We supply small robots to schools and hobby clubs, and replace whatever breaks in the first year at our own cost. We need a four-wheel mini metal robot chassis, sold without battery or electronics, for line following and first programming lessons.

1. Volume is 3,000 a year. It is a cheap product, and unit cost matters more than looks.
2. It carries 250 g of our parts on top, runs at 0.4 m/s or more on the level, and starts on a 10° ramp without tipping.
3. It turns on the spot between walls 150 mm apart.
4. Height is at most 60 mm, and mass at most 250 g without our parts.
5. It clears 12 mm lumps on the floor.
6. The top is at least 80 x 80 mm, with six or more free M3 fixing points. A sheltered space at least 15 mm high takes wiring or a thin battery. Straps 8 mm wide must pass through.
7. Supply is 6 V. Our driver has two channels of 1 A each, which must survive a stall. Tell us any limit it must respect.
8. It survives a hand pressing a board down near the middle of the top (50 N), a knock on the top's front edge (20 N) and a thumb pushing on a wheel (35 N).
9. We may add wheel-speed sensing later without changing the wheels: ten or more counts a turn.
10. Customers change a wheel by hand, and a motor with ordinary hand tools and no soldering.
11. Use is indoors, on dusty floors, by children: no rust and no sharp edges.
12. The maker should be a general small-products shop with moulding, machining, sheet work and printing, and the usual suppliers of fasteners, motors and wiring.

# The design

**What each wheel must do**

1. I allow 231 g for the chassis. With 250 g on top it weighs 4.7 N, or 1.18 N a wheel. The 50 N hand press, 10 mm ahead of the middle, adds 50 x 34 / 48 / 2 = 17.7 N to each front wheel, so the worst wheel load is 18.9 N.

2. It steers by running left and right wheels at different speeds. Steered front wheels at 30° would turn about a point 48 / tan 30° = 83 mm from the centre line, far too wide for the 150 mm lane.

3. Turning on the spot scrubs the tyres. With a 48 mm wheelbase, 72 mm track and friction of 0.9, each wheel pushes 0.9 x 1.18 x 24 / √(24² + 36²) = 0.59 N. At a radius of 21.75 mm that is 12.8 N mm. Starting at 2.5 m/s² on the 10° ramp takes (0.82 + 1.20) / 4 x 21.75 = 11.0 N mm on average. The rear wheels, which then carry most of the weight, give more for 0.2 s.

**Wheels and motors**

4. The wheel is 43.5 mm across. The axles are 48 mm apart, which leaves 4.5 mm between tyres. The common 65 mm wheel with the same gap would make the chassis 134.5 mm long and sweep about 158 mm. This one sweeps about 125 mm.

5. Each wheel gets its own N20 gearmotor: 6 V, 74.5 to 1, 200 rpm, 15 N mm steady and 60 N mm at stall. Two motors with belts would each need 26 N mm for the spot turn, above their steady rating. Half the ratio would halve the torque to about 7.5 N mm, also too little. Double the ratio would give only 0.23 m/s.

6. A motor stalls at 0.4 A, so two in parallel draw 0.8 A from one driver channel.

**Two decks, because the tyres stand in the way**

7. One deck at motor height must pass between tyres whose inner faces are 54 mm apart, so it can't give an 80 mm top. I use a 90 x 46 mm lower deck for the motors and a 90 x 90 mm upper deck above the tyres.

8. M3 standoffs 20 mm long put the upper deck 4.3 mm over the tyres. At 15 mm it would cut 0.8 mm into them. At 30 mm the chassis would be 60.7 mm high.

9. Both decks are 1.0 mm stainless 304 and weigh 87 g together. Aluminium of equal stiffness would weigh about half, but bare it marks in use, and anodising is another step. Stainless needs no coating. At 0.76 mm thick, the upper deck could see 260 MPa under the 50 N press even if both sides of its centre hole share the load, 27% above its yield of about 205 MPa. At 1.5 mm thick, the decks would take the chassis to about 275 g.

10. Two standoffs sit on the centre line at the ends and two at y = ±16, between the axles. This leaves the corners free for eight spare M3 holes above and four below. The price is that the upper deck's corners overhang.

**Holding a motor whose face is inside the wheel**

11. The gearbox reaches into the hub's drum, so the wheel's centre is only 4.5 mm from the gearbox face. A bracket on that face would have to reach into the drum too. I clamp the can against the lower deck instead, with a moulded saddle, two M2 screws from above and captive lock nuts.

12. The saddle's ears seat on the deck, and its 1 mm roof springs on the can with about 35 N (an estimate, to be tested). The worst wheel load levers the motor about the deck's edge with 18.9 x 13 = 246 N mm. The roof holds 35 x 6 = 210 N mm of it, and the saddle's inner rib takes the rest.

**A wheel that a thumb can change**

13. The hub is ABS, with a split sleeve that springs on the motor's D shaft. I estimate 8 N to fit it, and up to 19 N at the tolerance limits. Twelve teeth on its inner side give a sensor something to count.

14. The tyre is natural rubber, stretched over the hub's flange without glue, so it can be replaced alone.

**Leads**

15. Each motor has a 100 nF capacitor and two 28 AWG leads. The eight leads run under the lower deck and up through a grommet to four keyed plugs. A cable tie under the grommet keeps a pull off the solder tabs.

16. The right motors face the other way, so their red leads go to the opposite tab. One polarity then rolls all four wheels the same way.

**Tipping sets a limit for the driver**

17. With the payload's centre 10 mm above the deck, the whole centre of gravity is about 45 mm up. It tips at atan(24 / 45) = 28°, or at 5 m/s² on the level. The motors can exceed that, so the driver must ramp starts, stops and reversals at 2.5 m/s² or less.

**Making, at 3,000 chassis a year**

- Decks: laser cut and tumbled. They are flat, so there is no bending, and the number doesn't call for a blanking tool.
- Clamps and hubs: injection moulded in ABS. At 12,000 of each a year, moulds pay. Most walls along the pull have draft.
- Tyres: compression moulded round a loose core.
- Bought: gearmotors, standoffs, screws, nuts, capacitors, leads, plugs, grommet and tie.

**Assembly**

1. Fit the grommet, and screw the standoffs to the lower deck from below.
2. Solder leads and capacitors to the motors.
3. Press the nuts into the clamps, seat the motors, and screw the clamps up to 0.06 N m above the nuts' drag.
4. Draw the plugs up through the grommet one by one, then tie the leads.
5. Stretch the tyres over the hubs and press the wheels on to the shaft's shoulder.
6. Screw on the upper deck.

To change a motor, take off its wheel and the upper deck, cut the tie, draw the plug back and undo two screws. The spare comes with its leads soldered.

**Check against the brief**

- Volume: suits these processes. Cost: not costed; prices have to be got before release.
- Maker: met for plastic moulding and sheet work; whether it moulds rubber has to be asked.
- First year: not shown. The gearmotors' life has to be asked of their maker, and the ABS jaws' lasting grip tested.
- Payload 250 g: met. The lower deck's weakest section sees 2.36 x 36 / 5.87 = 14 MPa, against 205 MPa at yield.
- Speed: met by calculation, 0.46 m/s without load and about 0.45 m/s laden. For 0.4 m/s the motors need 0.4 / 0.45 x 6 = 5.3 V after the driver's drop, which is to be checked.
- 10° ramp: met with the driver's limit. The start asks for 0.44 of the wheel load along the slope, and it tips at 0.53.
- Turning: met, about 125 mm.
- Height: met, 50.7 mm over the screw heads. Mass: not shown until weighed. The estimated 231 g is only 8% under the 250 g allowed, and a stronger gearmotor may add to it.
- Ground clearance: met, 15.2 mm under the clamps.
- Top: met, 90 x 90 mm with eight free M3 holes. They are 80 mm apart lengthwise, so a small board needs an adapter.
- Inner space: met, 20 mm between decks and 18 mm over the grommet. The leads come up in its middle.
- Straps: met, through slots 10 mm wide. Motor leads cross under the lower deck's slots, so a strap there must be threaded past them.
- Supply: met, 6 V and 0.8 A a channel at stall.
- 50 N press: to be tested. Between the side standoffs the upper deck, if both sides of its centre hole share the load, sees 75 MPa with clamped ends and 150 MPa with hinged ones, against a yield of about 205 MPa. The press falls on one side, which alone could see 300 MPa, so the shares must be worked out, and the slots shortened if it yields. The lower deck sees (27.4 x 36 - 25 x 16) / 5.87 = 100 MPa or more. The gearbox's 1 mm inner journal sees 18.9 x 4.5 / 5.5 x 2.75 / 0.098, about 430 MPa, so the gearmotor's maker must confirm a steel that yields higher. Pressing outside the axles tips the chassis.
- 20 N knock: met. Each standoff bends by 5 x 20 / 2 = 50 N mm, or about 6 MPa. Over its 4.6 mm width, the sheet at its foot sees 50 / 0.77 = 65 MPa, under a third of its yield.
- 35 N thumb: missed. The gearmotor allows 30 N along its shaft. Fitting needs less, but a hard push against the stop exceeds it. Before release the gearmotor must be replaced by one whose maker allows at least 35 N along the shaft; its price, and its fit in the clamp and hub, have to be worked out. The model still has the gearmotor that allows only 30 N.
- Wheel sensing: twelve teeth a turn meet the count. How well a sensor reads them is to be tested.
- Repairs: to be tested. Wheels should come off by hand at the forces estimated above. A motor needs hand tools, a new tie and no soldering, but its 4.25 mm wide plug must squeeze through the 5 mm rubber grommet beside six other leads. If it sticks, the grommet and its hole must grow.
- Dust: to be tested. The gearbox is open, and hair or grit can reach the gears. If they jam, it needs a cover.
- Rust and edges: the decks are stainless and the deck screws nickel plated, but the clamp screws are only blackened and the gears and shafts are bare steel, so those screws must be nickel plated too, and rust in the gearmotor is to be tested. Tumbled edges are to be checked by hand.

design.py (build123d, millimetres) builds the pieces and their assembly, and ends with product, the parts list, where each made piece names the folder of its shop programs. Its other words: bodies: what moves as one, the first standing still; joins: how the copies of a body hold; joints: a tree, each at 0 in the pose drawn; flexible: thin and springy; couples: gears, screws, belts and cables; rolls: how it runs on the floor; cables: drawn only; order: each copy with the way it comes from, and how far; show: about six seconds of the product at work; along: threaded on before the wire is fixed; in_place: wound, tied or threaded where it sits; carries: the load of its use; yearly: how many are made in a year; spec: the ratings, loads, sizes and flows of such a product; drives: what moves each axis; tools: tool points with their payload; tolerances: datums, sizes and fits that matter, by piece.

FILE: design.py
"""Four-wheel mini metal robot chassis: two stainless decks on brass standoffs, four N20 gearmotors, four rubber wheels."""
import math

from build123d import *


# Layout: x forward, y to the left
WHEELBASE = 48
TRACK = 72
MOTOR_FACE_Y = 31.5  # centre line to the front of a gearbox
WHEEL_TURN = {"front left": 116, "rear left": 90, "rear right": 43, "front right": -35}

# Decks
SHEET = 1  # at 0.76 the upper deck could yield under a hand's press
DECK_L = 90
UPPER_W = 90
LOWER_W = 46
DECK_CORNER = 3
SLOT_L, SLOT_W, SLOT_CORNER = 20, 10, 3
SLOT_X = 23
CENTRE_HOLE = 10
M3_HOLE = 3.4
M2_HOLE = 2.4
GROMMET_HOLE = 8  # in the middle of the lower deck
END_ROW_X = 40  # the row of holes along each end
INNER_ROW_Y = 16  # side standoffs, clamp screws and inner spare holes
OUTER_ROW_Y = 36

# Standoffs and screws
M3, M3_PITCH = 3, 0.5
M2, M2_PITCH = 2, 0.4
STANDOFF_L = 20
STANDOFF_AF = 4.6
STANDOFF_THREAD = 8  # tapped from both ends
STANDOFF_TURN = 15
DECK_SCREW_L, DECK_HEAD_D, DECK_HEAD_H = 6, 5, 1.9  # round washer head
DECK_COLLAR_D, DECK_COLLAR_H = 6.3, 0.6
CLAMP_SCREW_L, CLAMP_HEAD_D, CLAMP_HEAD_H = 8, 3.5, 1.3  # JIS B 1111 pan head
NUT_AF, NUT_H = 4, 1.6  # ISO 10511 M2, its hexagon
NUT_COLLAR_D, NUT_COLLAR_H = 3.8, 0.6  # holds the nylon ring

# Tyre: z along the axle, 0 at the middle of the tread
TYRE_D = 43.5
TYRE_W = 18
CROWN_W, CROWN_DROP = 12, 0.4
SIDEWALL_OUT_R, SIDEWALL_IN_R = 19.2, 15
LIP_EDGE, BEAD_Z = 1, 4.8
GROOVES = 20
GROOVE_W, GROOVE_DEPTH = 2.4, 2
GROOVE_SWING, GROOVE_BEND = 1.3, 4.5  # the belly of each half of the S: sideways, and along the axle
GROOVE_RETURN = 0.5  # it swings back this far over the shoulder
GROOVE_END_R = 18.8
SEAM_W, SEAM_H = 0.4, 0.1  # the mould's seam round the middle of the tread
TREAD_RIB_W, TREAD_RIB_DROP = 0.8, 0.2
TREAD_TURN = 5  # first groove, from the hub's slit
HOLLOW_W, BEAD_LAND = 13, 1.2
TYRE_STRETCH = 0.4  # the bore is moulded this much under the hub, on the radius

# Hub: z along the axle and outward, 0 at the middle of the flange
DRAFT = 1  # degrees
HUB_W = 13.4
HUB_FACE_Z = 6
DRUM_D, DRUM_BORE = 27.4, 21.6
FLANGE_D, FLANGE_W = 35, 8.2  # inside the tyre
FLANGE_DISC, FLANGE_BEVEL = 1.2, 0.8
TEETH, TOOTH_W, TOOTH_L = 12, 3.4, 4.5
WEB, ROOT_FILLET = 2, 0.5
RIM_W, RIM_EDGE, RECESS = 2.2, 0.4, 0.5
FACE_BOSS_D = 8.6
SLEEVE_D = 7.5
SLIT_W, SLIT_R, SLIT_DRAFT = 1, 7.5, 0.5
JAW_SLIT_ANGLE, JAW_L = 105, 6.9  # two more slits, in the sleeve only, make three jaws of it
GRIP, GRIP_L = 0.09, 6  # the bore is this much a side under the shaft at the jaws' tips, and opens out over this length
BORE_PLAY = 0.05  # across the bore from there on: the jaws grip the shaft, and the stiff web only guides it
LEAD_IN = 0.3

# Motor clamp: z away from the deck's underside, y outward from its screws
CLAMP_PITCH = 18.5
SADDLE_W, SADDLE_H = 14.4, 11.5
SADDLE_FROM, SADDLE_TO = -4.5, 7.3
SADDLE_EDGE = 0.6
SADDLE_DRAFT = 0.5
SADDLE_PLAY = 0.02  # a side
CRADLE_T, CRADLE_H = 1.6, 3
EAR_D, EAR_H, EAR_BLEND = 7, 4.2, 0.5
EAR_HOLE = 2.2
NUT_POCKET, NUT_PLAY = 1.8, 0.1
NUT_RIB_D, NUT_GRIP = 0.8, 0.15  # three round ribs in each pocket stand this far into the nut's way
ROOF_T, PAD_D, NIP = 1, 2, 0.15  # a pad in the middle of the roof stands NIP into the can's way, and the roof springs
TONGUE_W, KEY_W, KEY_T, KEY_H, KEY_PLAY = 6, 2.4, 1.2, 0.6, 0.2

# N20 gearmotor, bought as a unit: z along the shaft, 0 at the gearbox's front, y up
# 74.5 to 1: 200 rpm at 6 V drives the chassis at 0.46 m/s, and a stalled wheel pushes with 2.8 N
WHEEL_RPM, STALL_TORQUE = 200, 0.06  # at the shaft, N m
MOTOR_W, MOTOR_H = 12, 10
GEARBOX_L, CAN_L = 9, 15
PLATE, PLATE_CORNER, MIDDLE_PLATE_Z = 0.8, 0.8, -5.1
POST_D, POST_AT = 2.2, (4.3, -3.3)
FACE_THREAD, FACE_THREAD_APART = 1.6, 9
SHAFT_D, SHAFT_FLAT, SHAFT_L = 3, 2.5, 10
FLAT_L = 9  # the flat ends in a shoulder, 0.2 clear of the bush
BUSH_D, BUSH_H = 4, 0.8
RUNNING_PLAY = 0.04
END_PLAY = 0.05
MODULE, PRESSURE_ANGLE, PINION_SHIFT, BACKLASH = 0.15, 20, 0.3, 0.015
MESHES = [(14, 34), (12, 36), (13, 35), (10, 38)]  # pinion and wheel, from the rotor to the shaft
GEAR_FACES = [(-8.15, -7.3, -4), (-5.05, -4.1, -2.8), (-3.9, -2.9, -0.85)]  # each compound gear: wheel from, wheel to, pinion to
OUTPUT_GEAR_Z = -2.75
PIN_D, PIN_ANGLE, SPACER_D = 0.8, 32, 1.2
SPINDLE_D = 1  # rotor shaft, and the output shaft's inner journal
ROTOR_PINION_Z = (-8.15, -6.9)
CAN_WALL = 0.45
MAGNET_Z, MAGNET_BORE, MAGNET_H = (-20.5, -10.5), 7.8, 7
CORE_Z, CORE_D, CORE_HUB_D = (-18.8, -11.8), 7.4, 2.2
POLES, POLE_W, SHOE_T, SHOE_GAP = 3, 1.2, 0.5, 1.2
COIL_R, COIL_T = (1.2, 2.8), 0.8
COMMUTATOR_D, COMMUTATOR_Z = 1.5, (-23.15, -20.2)
ROTOR_BUSH_D, ROTOR_BUSH_L = 2.6, 1.3
CAP_T, CAP_SPIGOT, CAP_ROOM_D = 0.8, 1.7, 8
REAR_BOSS_D, REAR_BOSS_H = 5, 1
TAB_W, TAB_T, TAB_L, TAB_APART, TAB_EYE = 1.5, 0.3, 1.5, 7, 0.7
LEAF_T, LEAF_W = 0.1, 0.8

# Leads, plugs, grommet, tie and capacitors
LEAD_D = 0.8
LEAD_BEND = 3
LEAD_RUN_Z, LEAD_ARCH_Z = 18, 40  # under the lower deck, and where they arch over between the decks
WAY_PITCH = 1.25
PLUG_L, PLUG_W, PLUG_H, PLUG_APART, PLUG_Z = 4, 4.25, 3.2, 7, 38
PLUG_KEY, PLUG_CONTACT = 0.5, 0.6
GROMMET_BORE, GROMMET_D, GROMMET_FLANGE, GROMMET_GROOVE = 5, 12, 1.8, 1
TIE_BUNDLE, TIE_W, TIE_T = 3.4, 2.5, 1
TIE_HEAD_L, TIE_HEAD_W, TIE_HEAD_H, TIE_SLOT_W = 5, 4.7, 3.6, 3.1
CAPACITOR_D, CAPACITOR_T, CAPACITOR_DROP, CAPACITOR_LEG = 3.4, 1.2, 2, 0.4

# Worked out
AXLE_Z = TYRE_D / 2
LOWER_Z = AXLE_Z + MOTOR_H / 2
LOWER_TOP = LOWER_Z + SHEET
UPPER_Z = LOWER_TOP + STANDOFF_L
UPPER_TOP = UPPER_Z + SHEET
CORNERS = {"front left": (1, 1), "rear left": (-1, 1), "rear right": (-1, -1), "front right": (1, -1)}
STANDOFF_AT = [(END_ROW_X, 0), (0, INNER_ROW_Y), (-END_ROW_X, 0), (0, -INNER_ROW_Y)]
INNER_SPARE_AT = [(i * END_ROW_X, j * INNER_ROW_Y) for i, j in CORNERS.values()]
OUTER_SPARE_AT = [(i * END_ROW_X, j * OUTER_ROW_Y) for i, j in CORNERS.values()]
SLOT_AT = [(SLOT_X, 0), (-SLOT_X, 0)]
CLAMP_SCREW_AT = [(i * WHEELBASE / 2 + k * CLAMP_PITCH / 2, j * INNER_ROW_Y) for i, j in CORNERS.values() for k in (1, -1)]
GEAR_CENTRES = MODULE * sum(MESHES[0]) / 2
PIN_AT = [(s * GEAR_CENTRES * math.cos(math.radians(PIN_ANGLE)), s * GEAR_CENTRES * math.sin(math.radians(PIN_ANGLE))) for s in (1, -1)]
SPINDLE_AT = {"rotor": (0, 0), "first gear": PIN_AT[0], "second gear": (0, 0), "third gear": PIN_AT[1]}
MOTOR_END = -GEARBOX_L - CAN_L
CAP_Z = MOTOR_END + CAP_T
TAB_EYE_Z = MOTOR_END - TAB_L + TAB_W / 2
SHOULDER_Y = MOTOR_FACE_Y - GEARBOX_L - INNER_ROW_Y  # in the clamp: the back of the gearbox
KEY_Y = SHOULDER_Y + PLATE + KEY_PLAY
PAD_Y = (SADDLE_FROM + SHOULDER_Y) / 2
SLEEVE_END_Z = MOTOR_FACE_Y + SHAFT_L - FLAT_L - TRACK / 2  # in the hub: it stops on the shaft's shoulder
PLUG_X = LEAD_D / 2 + 2 * LEAD_BEND
TIE_Z = LOWER_TOP - GROMMET_GROOVE - GROMMET_FLANGE - TIE_HEAD_W / 2
UP = (Align.CENTER, Align.CENTER, Align.MIN)
DOWN = (Align.CENTER, Align.CENTER, Align.MAX)


def lean(height, angle=DRAFT):
    """How far a drafted wall moves in over that height."""
    return abs(height) * math.tan(math.radians(angle))


def make_upper_deck():
    with BuildPart() as deck:
        with BuildSketch():
            RectangleRounded(DECK_L, UPPER_W, DECK_CORNER)
            with Locations(*SLOT_AT):
                RectangleRounded(SLOT_L, SLOT_W, SLOT_CORNER, mode=Mode.SUBTRACT)
        extrude(amount=SHEET)
        Hole(CENTRE_HOLE / 2)
        with Locations(*STANDOFF_AT, *INNER_SPARE_AT, *OUTER_SPARE_AT):
            Hole(M3_HOLE / 2)
    return deck.part


def make_lower_deck():
    with BuildPart() as deck:
        with BuildSketch():
            RectangleRounded(DECK_L, LOWER_W, DECK_CORNER)
            with Locations(*SLOT_AT):
                RectangleRounded(SLOT_L, SLOT_W, SLOT_CORNER, mode=Mode.SUBTRACT)
        extrude(amount=SHEET)
        Hole(GROMMET_HOLE / 2)
        with Locations(*STANDOFF_AT, *INNER_SPARE_AT):
            Hole(M3_HOLE / 2)
        with Locations(*CLAMP_SCREW_AT):
            Hole(M2_HOLE / 2)
    return deck.part


def make_motor_clamp():
    """A strap clamp for an N20 gearmotor (12 x 10). Its ears seat flat on the deck, and its roof then presses the can against it."""
    half = MOTOR_W / 2 + SADDLE_PLAY
    mouth = half + lean(MOTOR_H, SADDLE_DRAFT)
    roof = SADDLE_H - ROOF_T
    with BuildSketch() as channel:
        Polygon((-mouth, 0), (mouth, 0), (half, MOTOR_H), (-half, MOTOR_H), align=None)
        fillet(channel.vertices().group_by(Axis.Y)[-1], PLATE_CORNER)
    with BuildSketch() as room:
        Polygon((-mouth, 0), (mouth, 0), (mouth - lean(roof, SADDLE_DRAFT), roof), (lean(roof, SADDLE_DRAFT) - mouth, roof), align=None)
        fillet(room.vertices().group_by(Axis.Y)[-1], SADDLE_EDGE)
    with BuildPart() as clamp:
        with BuildSketch():
            with Locations((0, (SADDLE_FROM + SADDLE_TO) / 2)):
                Rectangle(SADDLE_W, SADDLE_TO - SADDLE_FROM)
        extrude(amount=SADDLE_H, taper=SADDLE_DRAFT)
        fillet(clamp.edges().group_by(Axis.Z)[-1].filter_by(Axis.Y), SADDLE_EDGE)
        with BuildSketch():  # ears
            SlotCenterToCenter(CLAMP_PITCH, EAR_D)
        extrude(amount=EAR_H, taper=DRAFT)
        fillet([e for e in clamp.edges().filter_by(Axis.Z, tolerance=2 * DRAFT) if abs(e.center().X) < SADDLE_W / 2 and e.length < EAR_H + EAR_BLEND], EAR_BLEND)
        with BuildSketch(Plane.XZ.offset(-SADDLE_TO)):  # bed of the can
            add(channel.sketch)
            with Locations((0, MOTOR_H)):
                Rectangle(SADDLE_W, CRADLE_H, align=(Align.CENTER, Align.MAX), mode=Mode.SUBTRACT)
            with Locations((0, MOTOR_H / 2)):
                Circle(half)
            add(channel.sketch, mode=Mode.INTERSECT)
        extrude(amount=SADDLE_TO - SADDLE_FROM, mode=Mode.SUBTRACT)
        extrude(Plane.XZ.offset(CRADLE_T - SHOULDER_Y) * room.sketch, SHOULDER_Y - SADDLE_FROM - 2 * CRADLE_T, mode=Mode.SUBTRACT)  # cored out but for two ribs
        extrude(Plane.XZ.offset(-SADDLE_TO) * channel.sketch, SADDLE_TO - SHOULDER_Y, mode=Mode.SUBTRACT)  # the gearbox butts on the outer rib
        with Locations((0, PAD_Y, roof)):  # pad
            Cone(PAD_D / 2, PAD_D / 2 + roof - MOTOR_H + NIP, roof - MOTOR_H + NIP, align=DOWN)
        with Locations((0, KEY_Y + KEY_T, SADDLE_H)):  # a key hooks the gearbox's rear plate against the pull on a wheel; it clears the gears by 0.4 with either flat of the motor on the deck
            Box(TONGUE_W, KEY_Y + KEY_T - SHOULDER_Y, SADDLE_H - MOTOR_H, align=(Align.CENTER, Align.MAX, Align.MAX))
            Box(KEY_W, KEY_T, SADDLE_H - MOTOR_H + KEY_H, align=(Align.CENTER, Align.MAX, Align.MAX))
        with BuildSketch(Plane.XY.offset(EAR_H - NUT_POCKET)):  # nut pockets
            with GridLocations(CLAMP_PITCH, 0, 2, 1):
                RegularPolygon((NUT_AF + NUT_PLAY) / 2, 6, major_radius=False, rotation=30)
        extrude(amount=NUT_POCKET, mode=Mode.SUBTRACT)
        chamfer([e for e in clamp.edges(Select.LAST).group_by(Axis.Z)[-1] if abs(e.center().X) > CLAMP_PITCH / 2], LEAD_IN)
        for s in (1, -1):  # their ribs, each with a pointed lead-in
            with Locations(Location((s * CLAMP_PITCH / 2, 0, EAR_H - NUT_POCKET), (0, 0, 90 - 90 * s))):
                with PolarLocations(NUT_AF / 2 - NUT_GRIP + NUT_RIB_D / 2, 3):
                    Cylinder(NUT_RIB_D / 2, NUT_POCKET - 2 * LEAD_IN, align=UP)
                    with Locations((0, 0, NUT_POCKET - 2 * LEAD_IN)):
                        Cone(NUT_RIB_D / 2, NUT_RIB_D / 8, LEAD_IN, align=UP)
        with GridLocations(CLAMP_PITCH, 0, 2, 1):
            Hole(EAR_HOLE / 2)
    return clamp.part


def shaft_bore():
    """The hub's D bore, for the N20's shaft: 3 with a 2.5 flat. The flat's edge is left square, to stop on the shaft's shoulder."""
    r, flat = SHAFT_D / 2, SHAFT_D / 2 - SHAFT_FLAT
    web_r, web_flat = r + BORE_PLAY / 2, flat - BORE_PLAY / 2
    grip, sized, floor = SLEEVE_END_Z + LEAD_IN, SLEEVE_END_Z + GRIP_L, HUB_FACE_Z - RECESS
    with BuildPart(mode=Mode.PRIVATE) as bore:
        with BuildSketch(Plane.XZ):
            Polygon((0, SLEEVE_END_Z), (r - GRIP + LEAD_IN, SLEEVE_END_Z), (r - GRIP, grip), (web_r, sized), (web_r, floor), (web_r + lean(RECESS), HUB_FACE_Z), (0, HUB_FACE_Z), align=None)
        revolve(axis=Axis.Z)
        with BuildSketch(Plane.XZ):
            Polygon((-SHAFT_D, SLEEVE_END_Z), (flat + GRIP, SLEEVE_END_Z), (flat + GRIP, grip), (web_flat, sized), (web_flat, floor), (web_flat - lean(RECESS), HUB_FACE_Z), (-SHAFT_D, HUB_FACE_Z), align=None)
        extrude(amount=SHAFT_D, both=True, mode=Mode.SUBTRACT)
    return bore.part


def make_hub():
    """The jaws of its sleeve spring on the motor's shaft."""
    tip = HUB_FACE_Z - HUB_W
    root = tip + TOOTH_L
    floor = HUB_FACE_Z - RECESS
    ceiling = floor - WEB
    flange, side, disc = FLANGE_D / 2, FLANGE_W / 2, FLANGE_DISC / 2
    rim = DRUM_D / 2 - RIM_W
    mouth, slit_end = SLIT_W / 2 + lean(JAW_L, SLIT_DRAFT), SLEEVE_END_Z + JAW_L - SLIT_W / 2
    outside = lambda z: (DRUM_D / 2 - lean(z), z)
    inside = lambda z: (DRUM_BORE / 2 - lean(z - tip), z)
    with BuildPart() as hub:
        for reach, turn in ((tip, 0), (side, 180 / TEETH)):  # teeth with a rib behind each, and staggered ribs on the outer side
            with BuildSketch(*(Plane.YZ.rotated((0, 0, turn + k * 360 / TEETH)).offset(DRUM_BORE / 2 - WEB) for k in range(TEETH))):
                Polygon((-TOOTH_W / 2, 0), (TOOTH_W / 2, 0), (TOOTH_W / 2 - lean(reach), reach), (lean(reach) - TOOTH_W / 2, reach), align=None)
            extrude(amount=flange)
        with BuildSketch(Plane.XZ):  # their outline
            Polygon(inside(tip), outside(tip), outside(-side), (flange - 2 * FLANGE_BEVEL, -side), (flange - lean(side), FLANGE_BEVEL - side), (flange, -disc), (flange, disc),
                    (flange - lean(side), side - FLANGE_BEVEL), (flange - 2 * FLANGE_BEVEL, side), inside(side), align=None)
        revolve(axis=Axis.Z, mode=Mode.INTERSECT)
        with BuildSketch(Plane.XZ) as section:  # sleeve, web, drum and flange disc
            Polygon((0, SLEEVE_END_Z), (SLEEVE_D / 2, SLEEVE_END_Z), (SLEEVE_D / 2 + lean(ceiling - SLEEVE_END_Z), ceiling), inside(ceiling), inside(root),
                    outside(root), outside(-disc), (flange, -disc), (flange, disc), outside(disc), outside(HUB_FACE_Z),
                    (rim, HUB_FACE_Z), (rim - RECESS / 2, floor), (FACE_BOSS_D / 2 + RECESS / 2, floor), (FACE_BOSS_D / 2, HUB_FACE_Z), (0, HUB_FACE_Z), align=None)
            fillet(section.vertices().group_by(Axis.Y)[-1].sort_by(Axis.X)[-1], RIM_EDGE)
            fillet([v for v in section.vertices() if abs(v.Y - ceiling) < 1e-6 or abs(v.Y) < FLANGE_DISC and v.X < DRUM_D / 2], ROOT_FILLET)
        revolve(axis=Axis.Z)
        add(shaft_bore(), mode=Mode.SUBTRACT)
        with BuildSketch(Plane.XY.offset(floor - WEB / 2)):  # slit
            with Locations((SLIT_R / 2, 0)):
                SlotOverall(SLIT_R, SLIT_W)
        extrude(amount=HUB_W, both=True, taper=-SLIT_DRAFT, mode=Mode.SUBTRACT)
        with BuildSketch(*(Plane.YZ.rotated((0, 0, s * JAW_SLIT_ANGLE)) for s in (1, -1))):  # these two free the jaw that bears on the flat
            Polygon((-mouth, SLEEVE_END_Z), (mouth, SLEEVE_END_Z), (SLIT_W / 2, slit_end), (-SLIT_W / 2, slit_end), align=None)
            with Locations((0, slit_end)):
                Circle(SLIT_W / 2)
        extrude(amount=SLIT_R, mode=Mode.SUBTRACT)
    return hub.part


def make_tyre():
    crown, half = TYRE_D / 2, TYRE_W / 2
    bead, channel, side = DRUM_D / 2 - TYRE_STRETCH, FLANGE_D / 2 - TYRE_STRETCH, FLANGE_W / 2
    shoulder = (crown - CROWN_DROP, CROWN_W / 2)
    floor, rib = crown - GROOVE_DEPTH, TREAD_RIB_W / 2
    end, past = GROOVE_SWING - GROOVE_RETURN, half + rib
    with BuildPart() as groove:
        with BuildSketch(Plane.YZ.offset(SIDEWALL_IN_R)):  # an S across the tread
            with BuildLine():
                for y in (GROOVE_W / 2, -GROOVE_W / 2):
                    for s in (1, -1):
                        ThreePointArc((y, 0), (y + s * GROOVE_SWING, s * GROOVE_BEND), (y + s * end, s * past))
                for s in (1, -1):
                    Line((s * end - GROOVE_W / 2, s * past), (s * end + GROOVE_W / 2, s * past))
            make_face()
        extrude(amount=half)
        with BuildSketch(Plane.XZ):  # its floor, with the rib on the parting line
            Polygon((0, 0), (crown - TREAD_RIB_DROP, 0), (crown - TREAD_RIB_DROP, rib), (floor, rib), (floor, CROWN_W / 2), (GROOVE_END_R, half), (GROOVE_END_R, TYRE_W), (0, TYRE_W), align=None)
            mirror(about=Plane.XZ)
        revolve(axis=Axis.Z, mode=Mode.SUBTRACT)
    with BuildPart() as tyre:
        with BuildSketch(Plane.XZ) as section:
            with BuildLine():
                seam = Polyline((crown, 0), (crown, SEAM_W / 4), (crown - SEAM_H, SEAM_W / 2))
                tread = TangentArc(seam @ 1, shoulder, tangent=(0, 1))
                TangentArc(shoulder, (SIDEWALL_OUT_R, half), tangent=tread % 1)
                Polyline((SIDEWALL_OUT_R, half), (SIDEWALL_IN_R, half), (bead, BEAD_Z), (bead, side), (bead + BEAD_LAND, side),
                         (channel - BEAD_LAND, HOLLOW_W / 2), (channel, HOLLOW_W / 2), (channel, 0), (crown, 0))  # a shell, whose beads hug the hub's flange
            make_face()
            fillet(section.vertices().group_by(Axis.Y)[-1].sort_by(Axis.X)[0], LIP_EDGE)
            fillet(section.vertices().filter_by_position(Axis.Y, HOLLOW_W / 2, half - LIP_EDGE), ROOT_FILLET)
            mirror(about=Plane.XZ)
        revolve(axis=Axis.Z)
        with PolarLocations(0, GROOVES):
            add(groove.part, mode=Mode.SUBTRACT)
    return tyre.part


def make_standoff():
    with BuildPart() as standoff:
        Cylinder(0.59 * STANDOFF_AF, STANDOFF_L, align=UP)
        chamfer(standoff.edges().filter_by(GeomType.CIRCLE), 0.08 * STANDOFF_AF)
        with BuildSketch():
            RegularPolygon(STANDOFF_AF / 2, 6, major_radius=False)
        extrude(amount=STANDOFF_L, mode=Mode.INTERSECT)
        with Locations((0, 0, 0), (0, 0, STANDOFF_L - STANDOFF_THREAD)):
            Cylinder(M3 / 2, STANDOFF_THREAD, align=UP, mode=Mode.SUBTRACT)
    return standoff.part


def round_head_screw(d, length, head_d, head_h):
    """A machine screw with a domed head and a cross recess."""
    with BuildPart(mode=Mode.PRIVATE) as screw:
        with BuildSketch(Plane.XZ) as section:
            with BuildLine():
                Polyline((0, head_h), (0, -length), (0.4 * d, -length), (d / 2, 0.1 * d - length), (d / 2, 0), (head_d / 2, 0), (head_d / 2, 0.45 * head_h))
                TangentArc((0, head_h), (head_d / 2, 0.45 * head_h), tangent=(1, 0))
            make_face()
            fillet(section.vertices().group_by(Axis.X)[-1].sort_by(Axis.Y)[-1], head_h / 4)
        revolve(axis=Axis.Z)
        for plane in (Plane.XZ, Plane.YZ):
            with BuildSketch(plane):
                Polygon((-0.15 * d, 0.1 * head_h), (0.15 * d, 0.1 * head_h), (0.52 * d, head_h), (-0.52 * d, head_h), align=None)
            extrude(amount=0.11 * d, both=True, mode=Mode.SUBTRACT)
    return screw.part


def make_deck_screw():
    with BuildPart() as screw:
        with BuildSketch(Plane.XZ) as collar:
            with Locations((DECK_COLLAR_D / 2, 0)):
                Rectangle((DECK_COLLAR_D - M3) / 2, DECK_COLLAR_H, align=(Align.MAX, Align.MIN))
            fillet(collar.vertices().group_by(Axis.X)[-1], DECK_COLLAR_H / 4)
        revolve(axis=Axis.Z)
        add(round_head_screw(M3, DECK_SCREW_L, DECK_HEAD_D, DECK_HEAD_H))
    return screw.part


def make_clamp_screw():
    return round_head_screw(M2, CLAMP_SCREW_L, CLAMP_HEAD_D, CLAMP_HEAD_H)


def make_clamp_nut():
    with BuildPart() as nut:
        Cylinder(0.58 * NUT_AF, NUT_H, align=UP)
        chamfer(nut.edges().filter_by(GeomType.CIRCLE), 0.07 * NUT_AF)
        with BuildSketch():
            RegularPolygon(NUT_AF / 2, 6, major_radius=False, rotation=30)
        extrude(amount=NUT_H, mode=Mode.INTERSECT)
        with Locations((0, 0, NUT_H)):
            Cylinder(NUT_COLLAR_D / 2, NUT_COLLAR_H, align=UP)
        chamfer(nut.edges().sort_by(Axis.Z)[-1], NUT_COLLAR_H / 2)
        Hole(M2 / 2)
    return nut.part


def gear_outline(teeth, shift):
    """Involute spur teeth, the first one on +x."""
    pressure = math.radians(PRESSURE_ANGLE)
    pitch = MODULE * teeth / 2
    base, tip, root = pitch * math.cos(pressure), pitch + MODULE * (1 + shift), pitch - MODULE * (1.25 - shift)
    involute = lambda r: math.tan(a := math.acos(min(base / r, 1))) - a
    thick = MODULE * (math.pi / 2 + 2 * shift * math.tan(pressure)) - BACKLASH / 2
    half = lambda r: thick / (2 * pitch) + involute(pitch) - involute(r)
    point = lambda k, s, r: (r * math.cos(a := 2 * math.pi * k / teeth + s * half(r)), r * math.sin(a))
    with BuildSketch(mode=Mode.PRIVATE) as outline:
        with BuildLine():
            for k in range(teeth):
                for s in (-1, 1):
                    ThreePointArc(point(k, s, root), point(k, s, pitch + MODULE * shift), point(k, s, tip))
                Line(point(k, -1, tip), point(k, 1, tip))
                Line(point(k, 1, root), point(k + 1, -1, root))
        make_face()
    return outline.sketch


def can_outline(inset=0):
    """The N20's round section with two flats."""
    with BuildSketch(mode=Mode.PRIVATE) as outline:
        Circle(MOTOR_W / 2 - inset)
        Rectangle(MOTOR_W, MOTOR_H - 2 * inset, mode=Mode.INTERSECT)
    return outline.sketch


def make_gearbox_frame():
    """Three brass plates, staked on two posts, and a spacer on each gear pin."""
    pinion_room = MODULE * (MESHES[0][0] + 6) / 2
    with BuildPart() as frame:
        with BuildSketch():  # front plate
            RectangleRounded(MOTOR_W, MOTOR_H, PLATE_CORNER)
            Circle(BUSH_D / 2, mode=Mode.SUBTRACT)
            with GridLocations(FACE_THREAD_APART, 0, 2, 1):
                Circle(FACE_THREAD / 2, mode=Mode.SUBTRACT)
        extrude(amount=-PLATE)
        with BuildSketch(Plane.XY.offset(MIDDLE_PLATE_Z)):  # middle plate: the first gear's pinion reaches through it
            RectangleRounded(MOTOR_W, MOTOR_H, PLATE_CORNER)
            Circle((SPINDLE_D + RUNNING_PLAY) / 2, mode=Mode.SUBTRACT)
            with Locations(PIN_AT[0]):
                Circle(pinion_room, mode=Mode.SUBTRACT)
        extrude(amount=-PLATE)
        with BuildSketch(Plane.XY.offset(-GEARBOX_L)):  # rear plate, piloted on the rotor's front bush
            RectangleRounded(MOTOR_W, MOTOR_H, PLATE_CORNER)
            Circle(ROTOR_BUSH_D / 2, mode=Mode.SUBTRACT)
        extrude(amount=PLATE)
        with Locations(POST_AT, (-POST_AT[0], -POST_AT[1])):
            Cylinder(POST_D / 2, GEARBOX_L, align=DOWN)
        with Locations((*SPINDLE_AT["first gear"], -PLATE)):  # the first gear runs between this spacer and the rear plate
            Cylinder(SPACER_D / 2, -PLATE - GEAR_FACES[0][2] - END_PLAY, align=DOWN)
        with Locations((*SPINDLE_AT["third gear"], MIDDLE_PLATE_Z)):  # the third gear between this one and the front plate
            Cylinder(SPACER_D / 2, GEAR_FACES[2][0] - END_PLAY - MIDDLE_PLATE_Z, align=UP)
        with Locations(*PIN_AT):
            Hole(PIN_D / 2)
    return frame.part


def make_gear_pin():
    with BuildPart() as pin:
        Cylinder(PIN_D / 2, GEARBOX_L, align=DOWN)
    return pin.part


def make_output_bush():
    with BuildPart() as bush:
        Cylinder(BUSH_D / 2, PLATE + BUSH_H, align=UP)
        Hole((SHAFT_D + RUNNING_PLAY) / 2)
    return bush.part


def make_output_shaft():
    """The D shaft, with the last gear pressed on."""
    with BuildPart() as shaft:
        with Locations((0, 0, OUTPUT_GEAR_Z)):
            Cylinder(SHAFT_D / 2, SHAFT_L - OUTPUT_GEAR_Z, align=UP)
            Cylinder(SPINDLE_D / 2, OUTPUT_GEAR_Z - MIDDLE_PLATE_Z + PLATE, align=DOWN)
        with Locations((SHAFT_D / 2 - SHAFT_FLAT, 0, SHAFT_L)):
            Box(SHAFT_D, SHAFT_D, FLAT_L, align=(Align.MAX, Align.CENTER, Align.MAX), mode=Mode.SUBTRACT)
        chamfer(shaft.faces().sort_by(Axis.Z)[-1].edges(), LEAD_IN)
        extrude(Pos(Z=OUTPUT_GEAR_Z) * gear_outline(MESHES[-1][1], -PINION_SHIFT), -OUTPUT_GEAR_Z - PLATE - END_PLAY, dir=(0, 0, 1))
    return shaft.part


def compound_gear(stage, spindle):
    """The wheel of one mesh and the pinion of the next."""
    start, step, end = GEAR_FACES[stage]
    with BuildPart() as gear:
        extrude(Pos(Z=start) * gear_outline(MESHES[stage][1], -PINION_SHIFT), step - start, dir=(0, 0, 1))
        extrude(Pos(Z=step) * gear_outline(MESHES[stage + 1][0], PINION_SHIFT), end - step, dir=(0, 0, 1))
        with Locations((0, 0, start)):
            Cylinder((spindle + RUNNING_PLAY) / 2, end - start, align=UP, mode=Mode.SUBTRACT)
    return gear.part


def make_first_gear():
    return compound_gear(0, PIN_D)


def make_second_gear():
    return compound_gear(1, SPINDLE_D)


def make_third_gear():
    return compound_gear(2, PIN_D)


def make_motor_can():
    with BuildPart() as can:
        extrude(Pos(Z=CAP_Z) * can_outline(), CAN_L - CAP_T)
        extrude(Pos(Z=CAP_Z) * can_outline(CAN_WALL), CAN_L - CAP_T - CAN_WALL, mode=Mode.SUBTRACT)
        with Locations((0, 0, -GEARBOX_L)):
            Hole(ROTOR_BUSH_D / 2)
    return can.part


def make_magnet():
    with BuildPart() as magnet:
        with BuildSketch(Plane.XY.offset(MAGNET_Z[0])):
            Circle(MOTOR_W / 2 - CAN_WALL)
            Circle(MAGNET_BORE / 2, mode=Mode.SUBTRACT)
            Rectangle(MOTOR_W, MAGNET_H, align=(Align.MIN, Align.CENTER), mode=Mode.INTERSECT)
        extrude(amount=MAGNET_Z[1] - MAGNET_Z[0])
    return magnet.part


def make_rotor_bush():
    with BuildPart() as bush:
        Cylinder(ROTOR_BUSH_D / 2, ROTOR_BUSH_L, align=DOWN)
        Hole((SPINDLE_D + RUNNING_PLAY) / 2)
    return bush.part


def make_rotor():
    """Shaft, three-pole laminated core, thrust collar and pinion."""
    collar = -GEARBOX_L + PLATE / 2 - ROTOR_BUSH_L - END_PLAY
    with BuildPart() as rotor:
        with BuildSketch(Plane.XY.offset(CORE_Z[0])):
            Circle(CORE_D / 2)
            Circle(CORE_D / 2 - SHOE_T, mode=Mode.SUBTRACT)
            with PolarLocations(CORE_D / 2, POLES, start_angle=180 / POLES):
                Rectangle(CORE_D / 2, SHOE_GAP, mode=Mode.SUBTRACT)
            with PolarLocations(0, POLES):
                Rectangle((CORE_D - SHOE_T) / 2, POLE_W, align=(Align.MIN, Align.CENTER))
            Circle(CORE_HUB_D / 2)
        extrude(amount=CORE_Z[1] - CORE_Z[0])
        with Locations((0, 0, CORE_Z[1])):
            Cylinder(CORE_HUB_D / 2, collar - CORE_Z[1], align=UP)
        with Locations((0, 0, ROTOR_PINION_Z[1])):
            Cylinder(SPINDLE_D / 2, ROTOR_PINION_Z[1] - CAP_Z + ROTOR_BUSH_L, align=DOWN)
        extrude(Pos(Z=ROTOR_PINION_Z[0]) * gear_outline(MESHES[0][0], PINION_SHIFT), ROTOR_PINION_Z[1] - ROTOR_PINION_Z[0], dir=(0, 0, 1))
    return rotor.part


def make_winding():
    """Three coils, and the commutator on which they end."""
    length = CORE_Z[1] - CORE_Z[0]
    with BuildPart() as coil:
        with BuildSketch(Plane.YZ.offset(COIL_R[0])):
            with Locations((0, sum(CORE_Z) / 2)):
                RectangleRounded(POLE_W + 2 * COIL_T, length + 2 * COIL_T, COIL_T)
                Rectangle(POLE_W, length, mode=Mode.SUBTRACT)
        extrude(amount=COIL_R[1] - COIL_R[0])
    with BuildPart() as winding:
        with Locations((0, 0, COMMUTATOR_Z[1])):
            Cylinder(COMMUTATOR_D / 2, COMMUTATOR_Z[1] - COMMUTATOR_Z[0], align=DOWN)
            Cylinder(sum(COIL_R) / 2, CORE_Z[0] - COIL_T - COMMUTATOR_Z[1], align=UP)
            Hole(SPINDLE_D / 2)
        with PolarLocations(0, POLES):
            add(coil.part)
    return winding.part


def make_end_cap():
    with BuildPart() as cap:
        extrude(Pos(Z=MOTOR_END) * can_outline(), CAP_T)
        extrude(Pos(Z=CAP_Z) * can_outline(CAN_WALL), CAP_SPIGOT)
        with Locations((0, 0, MOTOR_END)):
            Cylinder(REAR_BOSS_D / 2, REAR_BOSS_H, align=DOWN)
        with Locations((0, 0, CAP_Z)):
            Cylinder(CAP_ROOM_D / 2, CAP_SPIGOT, align=UP, mode=Mode.SUBTRACT)
            Cylinder(ROTOR_BUSH_D / 2, ROTOR_BUSH_L, align=DOWN, mode=Mode.SUBTRACT)
            Hole(COMMUTATOR_D / 2)
            with GridLocations(TAB_APART, 0, 2, 1):
                Box(TAB_T, TAB_W, CAP_T, align=DOWN, mode=Mode.SUBTRACT)
    return cap.part


def make_brush():
    """A solder tab, with the leaf that lies on the commutator."""
    top = CAP_Z + CAP_SPIGOT
    with BuildPart() as brush:
        with BuildSketch(Plane.YZ.offset(TAB_APART / 2)):
            with Locations((0, TAB_EYE_Z)):
                Rectangle(TAB_W, top - TAB_EYE_Z, align=(Align.CENTER, Align.MIN))
                Circle(TAB_W / 2)
                Circle(TAB_EYE / 2, mode=Mode.SUBTRACT)
        extrude(amount=TAB_T / 2, both=True)
        with Locations(((TAB_APART + TAB_T) / 2, COMMUTATOR_D / 2, top)):
            Box(TAB_APART / 2 + COMMUTATOR_D, LEAF_T, LEAF_W, align=(Align.MAX, Align.MIN, Align.MAX))
    return brush.part


def make_capacitor():
    """A ceramic disc whose legs reach up to the motor's two tabs."""
    with BuildPart() as capacitor:
        with Locations((0, -CAPACITOR_DROP)):
            Cylinder(CAPACITOR_D / 2, CAPACITOR_T)
        fillet(capacitor.edges().filter_by(GeomType.CIRCLE), CAPACITOR_T / 3)
        for s in (1, -1):
            x = s * (TAB_APART - TAB_T - CAPACITOR_LEG) / 2
            with BuildLine() as leg:
                FilletPolyline((x, 0, TAB_W / 2), (x, 0, 0), (x, -CAPACITOR_DROP, 0), (s * CAPACITOR_D / 4, -CAPACITOR_DROP, 0), radius=CAPACITOR_LEG)
            with BuildSketch(Plane(origin=(x, 0, TAB_W / 2))):
                Circle(CAPACITOR_LEG / 2)
            sweep(path=leg.line)
    return capacitor.part


def make_motor_plug():
    """Two-way crimp housing of 1.25 pitch: the leads enter at z = 0, two ribs key it."""
    with BuildPart() as plug:
        Box(PLUG_H - PLUG_KEY, PLUG_W, PLUG_L, align=DOWN)
        with Locations((PLUG_H / 2, 0)):
            with GridLocations(0, PLUG_W - 3 * PLUG_KEY, 1, 2):
                Box(PLUG_KEY, PLUG_KEY, PLUG_L, align=DOWN)
        with Locations((0, 0, -PLUG_L)):
            with GridLocations(0, WAY_PITCH, 1, 2):
                Box(PLUG_CONTACT, PLUG_CONTACT, PLUG_L, mode=Mode.SUBTRACT)
    return plug.part


def make_grommet():
    with BuildPart() as grommet:
        with Locations((0, 0, GROMMET_FLANGE / 2), (0, 0, -GROMMET_GROOVE - GROMMET_FLANGE / 2)):
            Cylinder(GROMMET_D / 2, GROMMET_FLANGE)
        fillet(grommet.edges().filter_by(GeomType.CIRCLE), 0.4 * GROMMET_FLANGE)
        Cylinder(GROMMET_HOLE / 2, GROMMET_GROOVE, align=DOWN)
        Hole(GROMMET_BORE / 2)
        fillet(grommet.edges(Select.LAST).filter_by(GeomType.CIRCLE), 0.2 * GROMMET_FLANGE)
    return grommet.part


def make_cable_tie():
    """Drawn tight round the eight leads, which run along y; it can't pass the grommet, and so takes a pull on a plug off the solder tabs."""
    r = TIE_BUNDLE / 2
    with BuildPart() as tie:
        with Locations((-r - TIE_T / 2, 0, -r - TIE_HEAD_H / 2)):
            Box(TIE_HEAD_L, TIE_HEAD_W, TIE_HEAD_H)
            fillet(tie.edges().filter_by(Axis.Z), TIE_HEAD_L / 5)
            fillet(tie.faces().sort_by(Axis.Z)[0].edges(), TIE_T / 3)
            Box(2 * TIE_T, TIE_SLOT_W, TIE_HEAD_H, mode=Mode.SUBTRACT)
            Box(TIE_T, TIE_W, TIE_HEAD_H)  # the tail, cut flush
        with BuildSketch(Plane.XZ):  # the strap leaves the head sideways and comes back down into it
            Circle(r + TIE_T)
            Rectangle(r + TIE_T, r + TIE_T, align=Align.MAX)
            Circle(r, mode=Mode.SUBTRACT)
            Rectangle(r, r, align=Align.MAX, mode=Mode.SUBTRACT)
        extrude(amount=TIE_W / 2, both=True)
    return tie.part


def on_axle(corner, y):
    """A place on that corner's axle, y from the centre line: z outward, y up."""
    i, j = CORNERS[corner]
    return Location(Plane(origin=(i * WHEELBASE / 2, j * y, AXLE_Z), x_dir=(-j, 0, 0), z_dir=(0, j, 0)))


def in_train(corner, name):
    """Where the rotor or a compound gear stands, in mesh with that corner's output shaft."""
    turn, centre = WHEEL_TURN[corner], (0, 0)
    for (pinion, wheel), (driver, at) in zip(reversed(MESHES), reversed(SPINDLE_AT.items())):
        toward = math.degrees(math.atan2(at[1] - centre[1], at[0] - centre[0]))
        turn, centre = toward + 180 + 180 / pinion - (turn - toward) * wheel / pinion, at
        if driver == name:
            return on_axle(corner, MOTOR_FACE_Y) * Location((*at, 0), (0, 0, turn % 360))

MOTOR_AT = [on_axle(corner, MOTOR_FACE_Y) for corner in CORNERS]
ROTOR_BUSH_Z = (-GEARBOX_L + PLATE / 2, CAP_Z)

if __name__ == "__main__":
    upper_deck, lower_deck, motor_clamp, hub, tyre = make_upper_deck(), make_lower_deck(), make_motor_clamp(), make_hub(), make_tyre()
    standoff, deck_screw, clamp_screw, clamp_nut = make_standoff(), make_deck_screw(), make_clamp_screw(), make_clamp_nut()
    gearbox_frame, gear_pin, output_bush, output_shaft = make_gearbox_frame(), make_gear_pin(), make_output_bush(), make_output_shaft()
    first_gear, second_gear, third_gear = make_first_gear(), make_second_gear(), make_third_gear()
    motor_can, magnet, rotor_bush, rotor, winding = make_motor_can(), make_magnet(), make_rotor_bush(), make_rotor(), make_winding()
    end_cap, brush, capacitor, motor_plug = make_end_cap(), make_brush(), make_capacitor(), make_motor_plug()
    grommet, cable_tie = make_grommet(), make_cable_tie()
    deck_screw_at = [Location((x, y, UPPER_TOP)) for x, y in STANDOFF_AT] + [Location((x, y, LOWER_Z), (180, 0, 0)) for x, y in STANDOFF_AT]
    assembly = Compound(children=[
        Location((0, 0, LOWER_Z)) * lower_deck,  # Lower deck-1
        Location((0, 0, UPPER_Z)) * upper_deck,  # Upper deck-1
        *[Location((x, y, LOWER_TOP), (0, 0, STANDOFF_TURN)) * standoff for x, y in STANDOFF_AT],  # Standoff
        *[place * deck_screw for place in deck_screw_at],  # Deck screw
        *[Location((i * WHEELBASE / 2, j * INNER_ROW_Y, LOWER_Z), (0, 180, 90 - 90 * j)) * motor_clamp for i, j in CORNERS.values()],  # Motor clamp
        *[Location((x, y, LOWER_TOP)) * clamp_screw for x, y in CLAMP_SCREW_AT],  # Clamp screw
        *[Location((x, y, LOWER_Z - EAR_H + NUT_POCKET), (180, 0, 0)) * clamp_nut for x, y in CLAMP_SCREW_AT],  # Clamp nut
        *[on_axle(corner, TRACK / 2) * Rot(Z=turn) * hub for corner, turn in WHEEL_TURN.items()],  # Hub
        *[on_axle(corner, TRACK / 2) * Rot(Z=turn + TREAD_TURN) * tyre for corner, turn in WHEEL_TURN.items()],  # Tyre
        *[place * gearbox_frame for place in MOTOR_AT],  # Gearbox frame
        *[place * Pos(*at) * gear_pin for place in MOTOR_AT for at in PIN_AT],  # Gear pin
        *[place * Pos(Z=-PLATE) * output_bush for place in MOTOR_AT],  # Output bush
        *[on_axle(corner, MOTOR_FACE_Y) * Rot(Z=turn) * output_shaft for corner, turn in WHEEL_TURN.items()],  # Output shaft
        *[in_train(corner, "third gear") * third_gear for corner in CORNERS],  # Third gear
        *[in_train(corner, "second gear") * second_gear for corner in CORNERS],  # Second gear
        *[in_train(corner, "first gear") * first_gear for corner in CORNERS],  # First gear
        *[in_train(corner, "rotor") * rotor for corner in CORNERS],  # Rotor
        *[in_train(corner, "rotor") * winding for corner in CORNERS],  # Winding
        *[place * motor_can for place in MOTOR_AT],  # Motor can
        *[place * Rot(Z=turn) * magnet for place in MOTOR_AT for turn in (0, 180)],  # Magnet
        *[place * Pos(Z=z) * rotor_bush for place in MOTOR_AT for z in ROTOR_BUSH_Z],  # Rotor bush
        *[place * end_cap for place in MOTOR_AT],  # End cap
        *[place * Rot(Z=turn) * brush for place in MOTOR_AT for turn in (0, 180)],  # Brush
        *[place * Pos(Z=MOTOR_END - TAB_L - CAPACITOR_LEG) * capacitor for place in MOTOR_AT],  # Capacitor
        *[Location((i * PLUG_X, j * PLUG_APART / 2, PLUG_Z), (0, 0, 90 - 90 * i * j)) * motor_plug for i, j in CORNERS.values()],  # Motor plug
        Location((0, 0, LOWER_TOP)) * grommet,  # Grommet-1
        Location((0, 0, TIE_Z), (-90, 0, 0)) * cable_tie,  # Cable tie-1
    ])

GEARMOTOR = "micro metal gear motor N20 with spur gearbox, 6 V, 200 rpm"
GEARMOTOR_PARTS = {  # copies in one gearmotor, material, finish, grams
    "Gearbox frame": (1, "brass", "brass", 2.5), "Gear pin": (2, "steel", "steel", 0.04), "Output bush": (1, "bronze", "bronze", 0.07),
    "Output shaft": (1, "steel", "steel", 0.9), "Third gear": (1, "steel", "steel", 0.17), "Second gear": (1, "steel", "steel", 0.17),
    "First gear": (1, "steel", "steel", 0.17), "Rotor": (1, "steel", "steel", 1.3), "Winding": (1, "copper", "copper", 0.7),
    "Motor can": (1, "steel", "zinc steel", 2), "Magnet": (2, "ferrite", "dark grey ferrite", 0.7), "Rotor bush": (2, "bronze", "bronze", 0.05),
    "End cap": (1, "PA6", "black plastic", 0.2), "Brush": (2, "phosphor bronze", "tin", 0.02)}
TRAIN = {"third gear": "Third gear", "second gear": "Second gear", "first gear": "First gear", "rotor": "Rotor"}
NUMBERED = list(enumerate(CORNERS, 1))


def copies(name, n, each):
    """The copies of a piece that belong to corner n."""
    return [f"{name}-{(n - 1) * each + k + 1}" for k in range(each)]


def train_couples(n, corner):
    """Each gear follows the next one nearer the wheel."""
    joints = [f"{corner} wheel", *(f"{corner} {name}" for name in TRAIN)]
    gears = [f"{piece}-{n}" for piece in ("Output shaft", *TRAIN.values())]
    return [{"follows": joints[k + 1], "drive": joints[k], "ratio": -wheel / pinion, "between": [gears[k + 1], gears[k]]} for k, (pinion, wheel) in enumerate(reversed(MESHES))]


def lead(corner, outer):
    """From a motor's tab in between the motors, along under the lower deck, up through tie and grommet, and over into its plug."""
    i, j = CORNERS[corner]
    tab_x, tab_y = (WHEELBASE + (TAB_APART if outer else -TAB_APART)) / 2, MOTOR_FACE_Y + MOTOR_END - TAB_L
    row, lane, way = LEAD_D / 2, LEAD_D * (0.5 if outer else 1.5), (PLUG_APART + (-WAY_PITCH if outer else WAY_PITCH)) / 2
    through = [((tab_x, tab_y, AXLE_Z), (0, -1, 0)), ((tab_x - 2 * LEAD_BEND, lane, LEAD_RUN_Z), (-1, 0, 0)), ((row + LEAD_BEND, lane, LEAD_RUN_Z), (-1, 0, 0)),
               ((row, lane, LEAD_RUN_Z + LEAD_BEND), (0, 0, 1)), ((row, lane, LOWER_TOP + GROMMET_FLANGE), (0, 0, 1)), ((row, way, LEAD_ARCH_Z), (0, 0, 1)),
               ((row + LEAD_BEND, way, LEAD_ARCH_Z + LEAD_BEND), (1, 0, 0)), ((PLUG_X, way, LEAD_ARCH_Z), (0, 0, -1)), ((PLUG_X, way, PLUG_Z), (0, 0, -1))]
    return {"d": LEAD_D, "finish": "red plastic" if outer == (i > 0) else "black plastic",
            "through": [["chassis", [i * x, j * y, z], [i * u, j * v, w]] for (x, y, z), (u, v, w) in through]}


product = {
    "name": "Four-wheel mini metal robot chassis",
    "yearly": 3000,
    "pieces": {
        "Upper deck": {"folder": "upper_deck", "material": "stainless steel 304", "finish": "stainless steel"},
        "Lower deck": {"folder": "lower_deck", "material": "stainless steel 304", "finish": "stainless steel"},
        "Motor clamp": {"folder": "motor_clamp", "material": "ABS", "finish": "white plastic"},
        "Hub": {"folder": "hub", "material": "ABS", "finish": "white plastic"},
        "Tyre": {"folder": "tyre", "material": "rubber NR", "finish": "black rubber"},
        "Standoff": {"bought": "hexagon standoff M3 x 20, female-female, 4.6 across flats, brass", "material": "brass", "finish": "brass", "grams": 2.1,
                     "threads": [{"male": False, "d": M3, "pitch": M3_PITCH, "from": [0, 0, z], "to": [0, 0, z + way * STANDOFF_THREAD]} for z, way in ((0, 1), (STANDOFF_L, -1))]},
        "Deck screw": {"bought": "cross-recessed round washer head screw M3 x 6, nickel plated, with nylon locking patch", "material": "steel", "finish": "nickel", "grams": 0.55,
                       "threads": [{"male": True, "d": M3, "pitch": M3_PITCH, "from": [0, 0, 0], "to": [0, 0, -DECK_SCREW_L]}]},
        "Clamp screw": {"bought": "cross-recessed pan head screw M2 x 8, JIS B 1111, black", "material": "steel", "finish": "blackened steel", "grams": 0.23,
                        "threads": [{"male": True, "d": M2, "pitch": M2_PITCH, "from": [0, 0, 0], "to": [0, 0, -CLAMP_SCREW_L]}]},
        "Clamp nut": {"bought": "ISO10511 M2"},  # its nylon ring locks the screw
        **{name: {"bought": GEARMOTOR, "material": material, "finish": finish, "grams": grams} for name, (_, material, finish, grams) in GEARMOTOR_PARTS.items()},
        "Capacitor": {"bought": "ceramic disc capacitor 100 nF 50 V, tinned leads", "material": "ceramic", "finish": "#c8862a plastic", "grams": 0.1},
        "Motor plug": {"bought": "keyed crimp plug, 2-way, 1.25 mm pitch, 1 A a contact", "material": "PA6", "finish": "white plastic", "grams": 0.06},
        "Grommet": {"bought": "rubber grommet for an 8 mm hole, 8 x 5, 1 mm panel", "material": "rubber", "finish": "black rubber", "grams": 0.48, "flexible": True},
        "Cable tie": {"bought": "cable tie 2.5 x 100, nylon, 80 N", "material": "pa66", "finish": "natural white nylon", "grams": 0.3, "flexible": True},
    },
    "bodies": {
        "chassis": ["Lower deck-1"],
        **{f"{corner} wheel": [f"Output shaft-{n}", f"Hub-{n}", f"Tyre-{n}"] for n, corner in NUMBERED},
        **{f"{corner} {name}": [f"{piece}-{n}"] + [f"Winding-{n}"] * (name == "rotor") for n, corner in NUMBERED for name, piece in TRAIN.items()},
    },
    "joins": [
        # The hub's jaws spring on the shaft, so that a wheel goes on with less than the 30 N the gearmotor allows, though a thumb's hard push against the stop exceeds it; the flat carries the torque
        *[[f"Hub-{n}", f"Output shaft-{n}", "press"] for n, _ in NUMBERED],
        *[[nut, f"Motor clamp-{n}", "press"] for n, _ in NUMBERED for nut in copies("Clamp nut", n, 2)],  # between the three ribs of its pocket, whose flats take the torque
        *[[f"Tyre-{n}", f"Hub-{n}", "press"] for n, _ in NUMBERED],  # the tyre is stretched over the flange, one bead after the other, and holds by its own tension
        *[[f"Capacitor-{n}", tab, "solder"] for n, _ in NUMBERED for tab in copies("Brush", n, 2)],
        ["Grommet-1", "Lower deck-1", "snap"],
    ],
    "joints": [
        *[{"name": f"{corner} wheel", "type": "hinge", "on": "chassis", "moves": f"{corner} wheel", "at": list(on_axle(corner, MOTOR_FACE_Y).position), "axis": [0, 1, 0]} for corner in CORNERS],
        *[{"name": f"{corner} {name}", "type": "hinge", "on": "chassis", "moves": f"{corner} {name}", "at": list(in_train(corner, name).position), "axis": [0, 1, 0]} for corner in CORNERS for name in TRAIN],
    ],
    "couples": [couple for n, corner in NUMBERED for couple in train_couples(n, corner)],
    "drives": [{"joint": f"{corner} wheel", "by": [f"Gearbox frame-{n}", f"Output shaft-{n}"], "rated": STALL_TORQUE / 4, "peak": STALL_TORQUE, "speed": 6 * WHEEL_RPM} for n, corner in NUMBERED],
    "rolls": {"along": [1, 0, 0], "wheels": [[f"{corner} wheel", f"Tyre-{n}"] for n, corner in NUMBERED]},
    # Laden on the upper deck it lifts an axle at 5 m/s2, so the buyer's driver ramps starts, stops and reversals at 2.5 m/s2 at most: 0.2 s from rest to full speed
    "tools": [{"on": "Upper deck-1", "at": [0, 0, UPPER_TOP], "payload_kg": 0.25}],
    "carries": [{"on": ["Upper deck-1"], "newtons": 2.5}],
    # The chassis is sold bare: battery, switch, fuse and driver are the buyer's, and each motor's leads end at its own plug.
    # Rail: 6 V DC from the buyer's battery through a 2 A fuse, 1.6 A with all four motors stalled; the buyer's switch cuts it and so stops all drives.
    # Left bridge, 0.8 A: front left motor by Motor plug-1, rear left motor by Motor plug-2.
    # Right bridge, 0.8 A: rear right motor by Motor plug-3, front right motor by Motor plug-4.
    # Red is in the same way of every plug. It goes to the + tab of the left motors and to the - tab of the right ones, so that one polarity rolls all four wheels the same way.
    # Each motor stalls at 0.4 A on two 28 AWG leads and 1 A contacts. There is no brake, encoder, sensor or fan.
    # The leads are cut 60 longer than drawn, to reach a driver on either deck; till then the plugs hang on them
    "cables": [lead(corner, outer) for corner in CORNERS for outer in (True, False)],
    "order": [
        {"put": ["Lower deck-1"]},
        {"put": ["Grommet-1"], "from": [0, 0, 1], "travel": 10},  # its lower flange is folded through the hole
        {"put": copies("Standoff", 1, 4), "from": [0, 0, 1], "travel": 10},
        {"put": copies("Deck screw", 2, 4), "from": [0, 0, -1], "travel": 10},
        *[step for n, corner in NUMBERED for step in (
            {"group": f"{corner} clamp", "steps": [{"put": [f"Motor clamp-{n}"]}, {"put": copies("Clamp nut", n, 2), "from": [0, 0, -1], "travel": 15}]},  # nylon ring outward
            {"group": f"{corner} drive", "steps": [
                {"put": [copy for name, (each, *_) in GEARMOTOR_PARTS.items() for copy in copies(name, n, each)]},
                {"put": [f"Capacitor-{n}"], "from": [0, -CORNERS[corner][1], 0], "travel": 10},  # the two leads are soldered on with it
                {"put": [f"@{corner} clamp"], "from": [0, 0, -1], "travel": 15}]},  # the motor lies in it on either flat
            {"put": [f"@{corner} drive"], "from": [0, 0, -1], "travel": 15},
            {"put": copies("Clamp screw", n, 2), "from": [0, 0, 1], "travel": 30})],  # 0.06 N m above the nut's drag seats each ear with 150 N, and the roof then holds the can with 35 N
        *[{"put": [f"Motor plug-{n}"], "path": [[-i * PLUG_X, -j * PLUG_APART / 2, 0], [0, 0, -PLUG_Z]]} for n, (i, j) in enumerate(CORNERS.values(), 1)],  # each is drawn up through the grommet on its leads
        {"put": ["Cable tie-1"], "in_place": "tied"},
        *[step for n, corner in NUMBERED for step in (
            {"group": f"{corner} wheel", "steps": [{"put": [f"Hub-{n}"]}, {"put": [f"Tyre-{n}"], "from": [0, CORNERS[corner][1], 0], "travel": 20}]},
            {"put": [f"@{corner} wheel"], "from": [0, CORNERS[corner][1], 0], "travel": 20})],
        {"put": ["Upper deck-1"], "from": [0, 0, 1], "travel": 10},
        {"put": copies("Deck screw", 1, 4), "from": [0, 0, 1], "travel": 10},
    ],
    "show": [{"move": {"roll": 150}, "seconds": 2}, {"move": {"roll": -80}, "seconds": 2.5}, {"move": {"roll": 0}, "seconds": 1.5}],
    "tolerances": {"Hub": {"features": [{"at": [0, 0, HUB_FACE_Z - RECESS - WEB / 2], "size": [-BORE_PLAY, BORE_PLAY]}]}},  # the bore in the web is never under the shaft's size
    "spec": {"size": [WHEELBASE + TYRE_D, UPPER_W, UPPER_TOP + DECK_HEAD_H], "volts": 6,
             "grams": 231,
             "loads": [{"on": "Upper deck-1", "newtons": 50, "way": [0, 0, -1], "at": [CENTRE_HOLE, 0, UPPER_TOP]},  # a hand presses a board into place
                       {"on": "Upper deck-1", "newtons": 20, "way": [-1, 0, 0], "at": [DECK_L / 2, 0, UPPER_TOP]},  # a knock on the front edge
                       {"on": "Hub-1", "newtons": 35, "way": [0, -1, 0], "at": [WHEELBASE / 2, TRACK / 2 + HUB_FACE_Z, AXLE_Z]},  # a thumb pushes a wheel on
                       *[{"joint": f"{corner} wheel", "newton_metres": STALL_TORQUE} for corner in CORNERS]]},
}
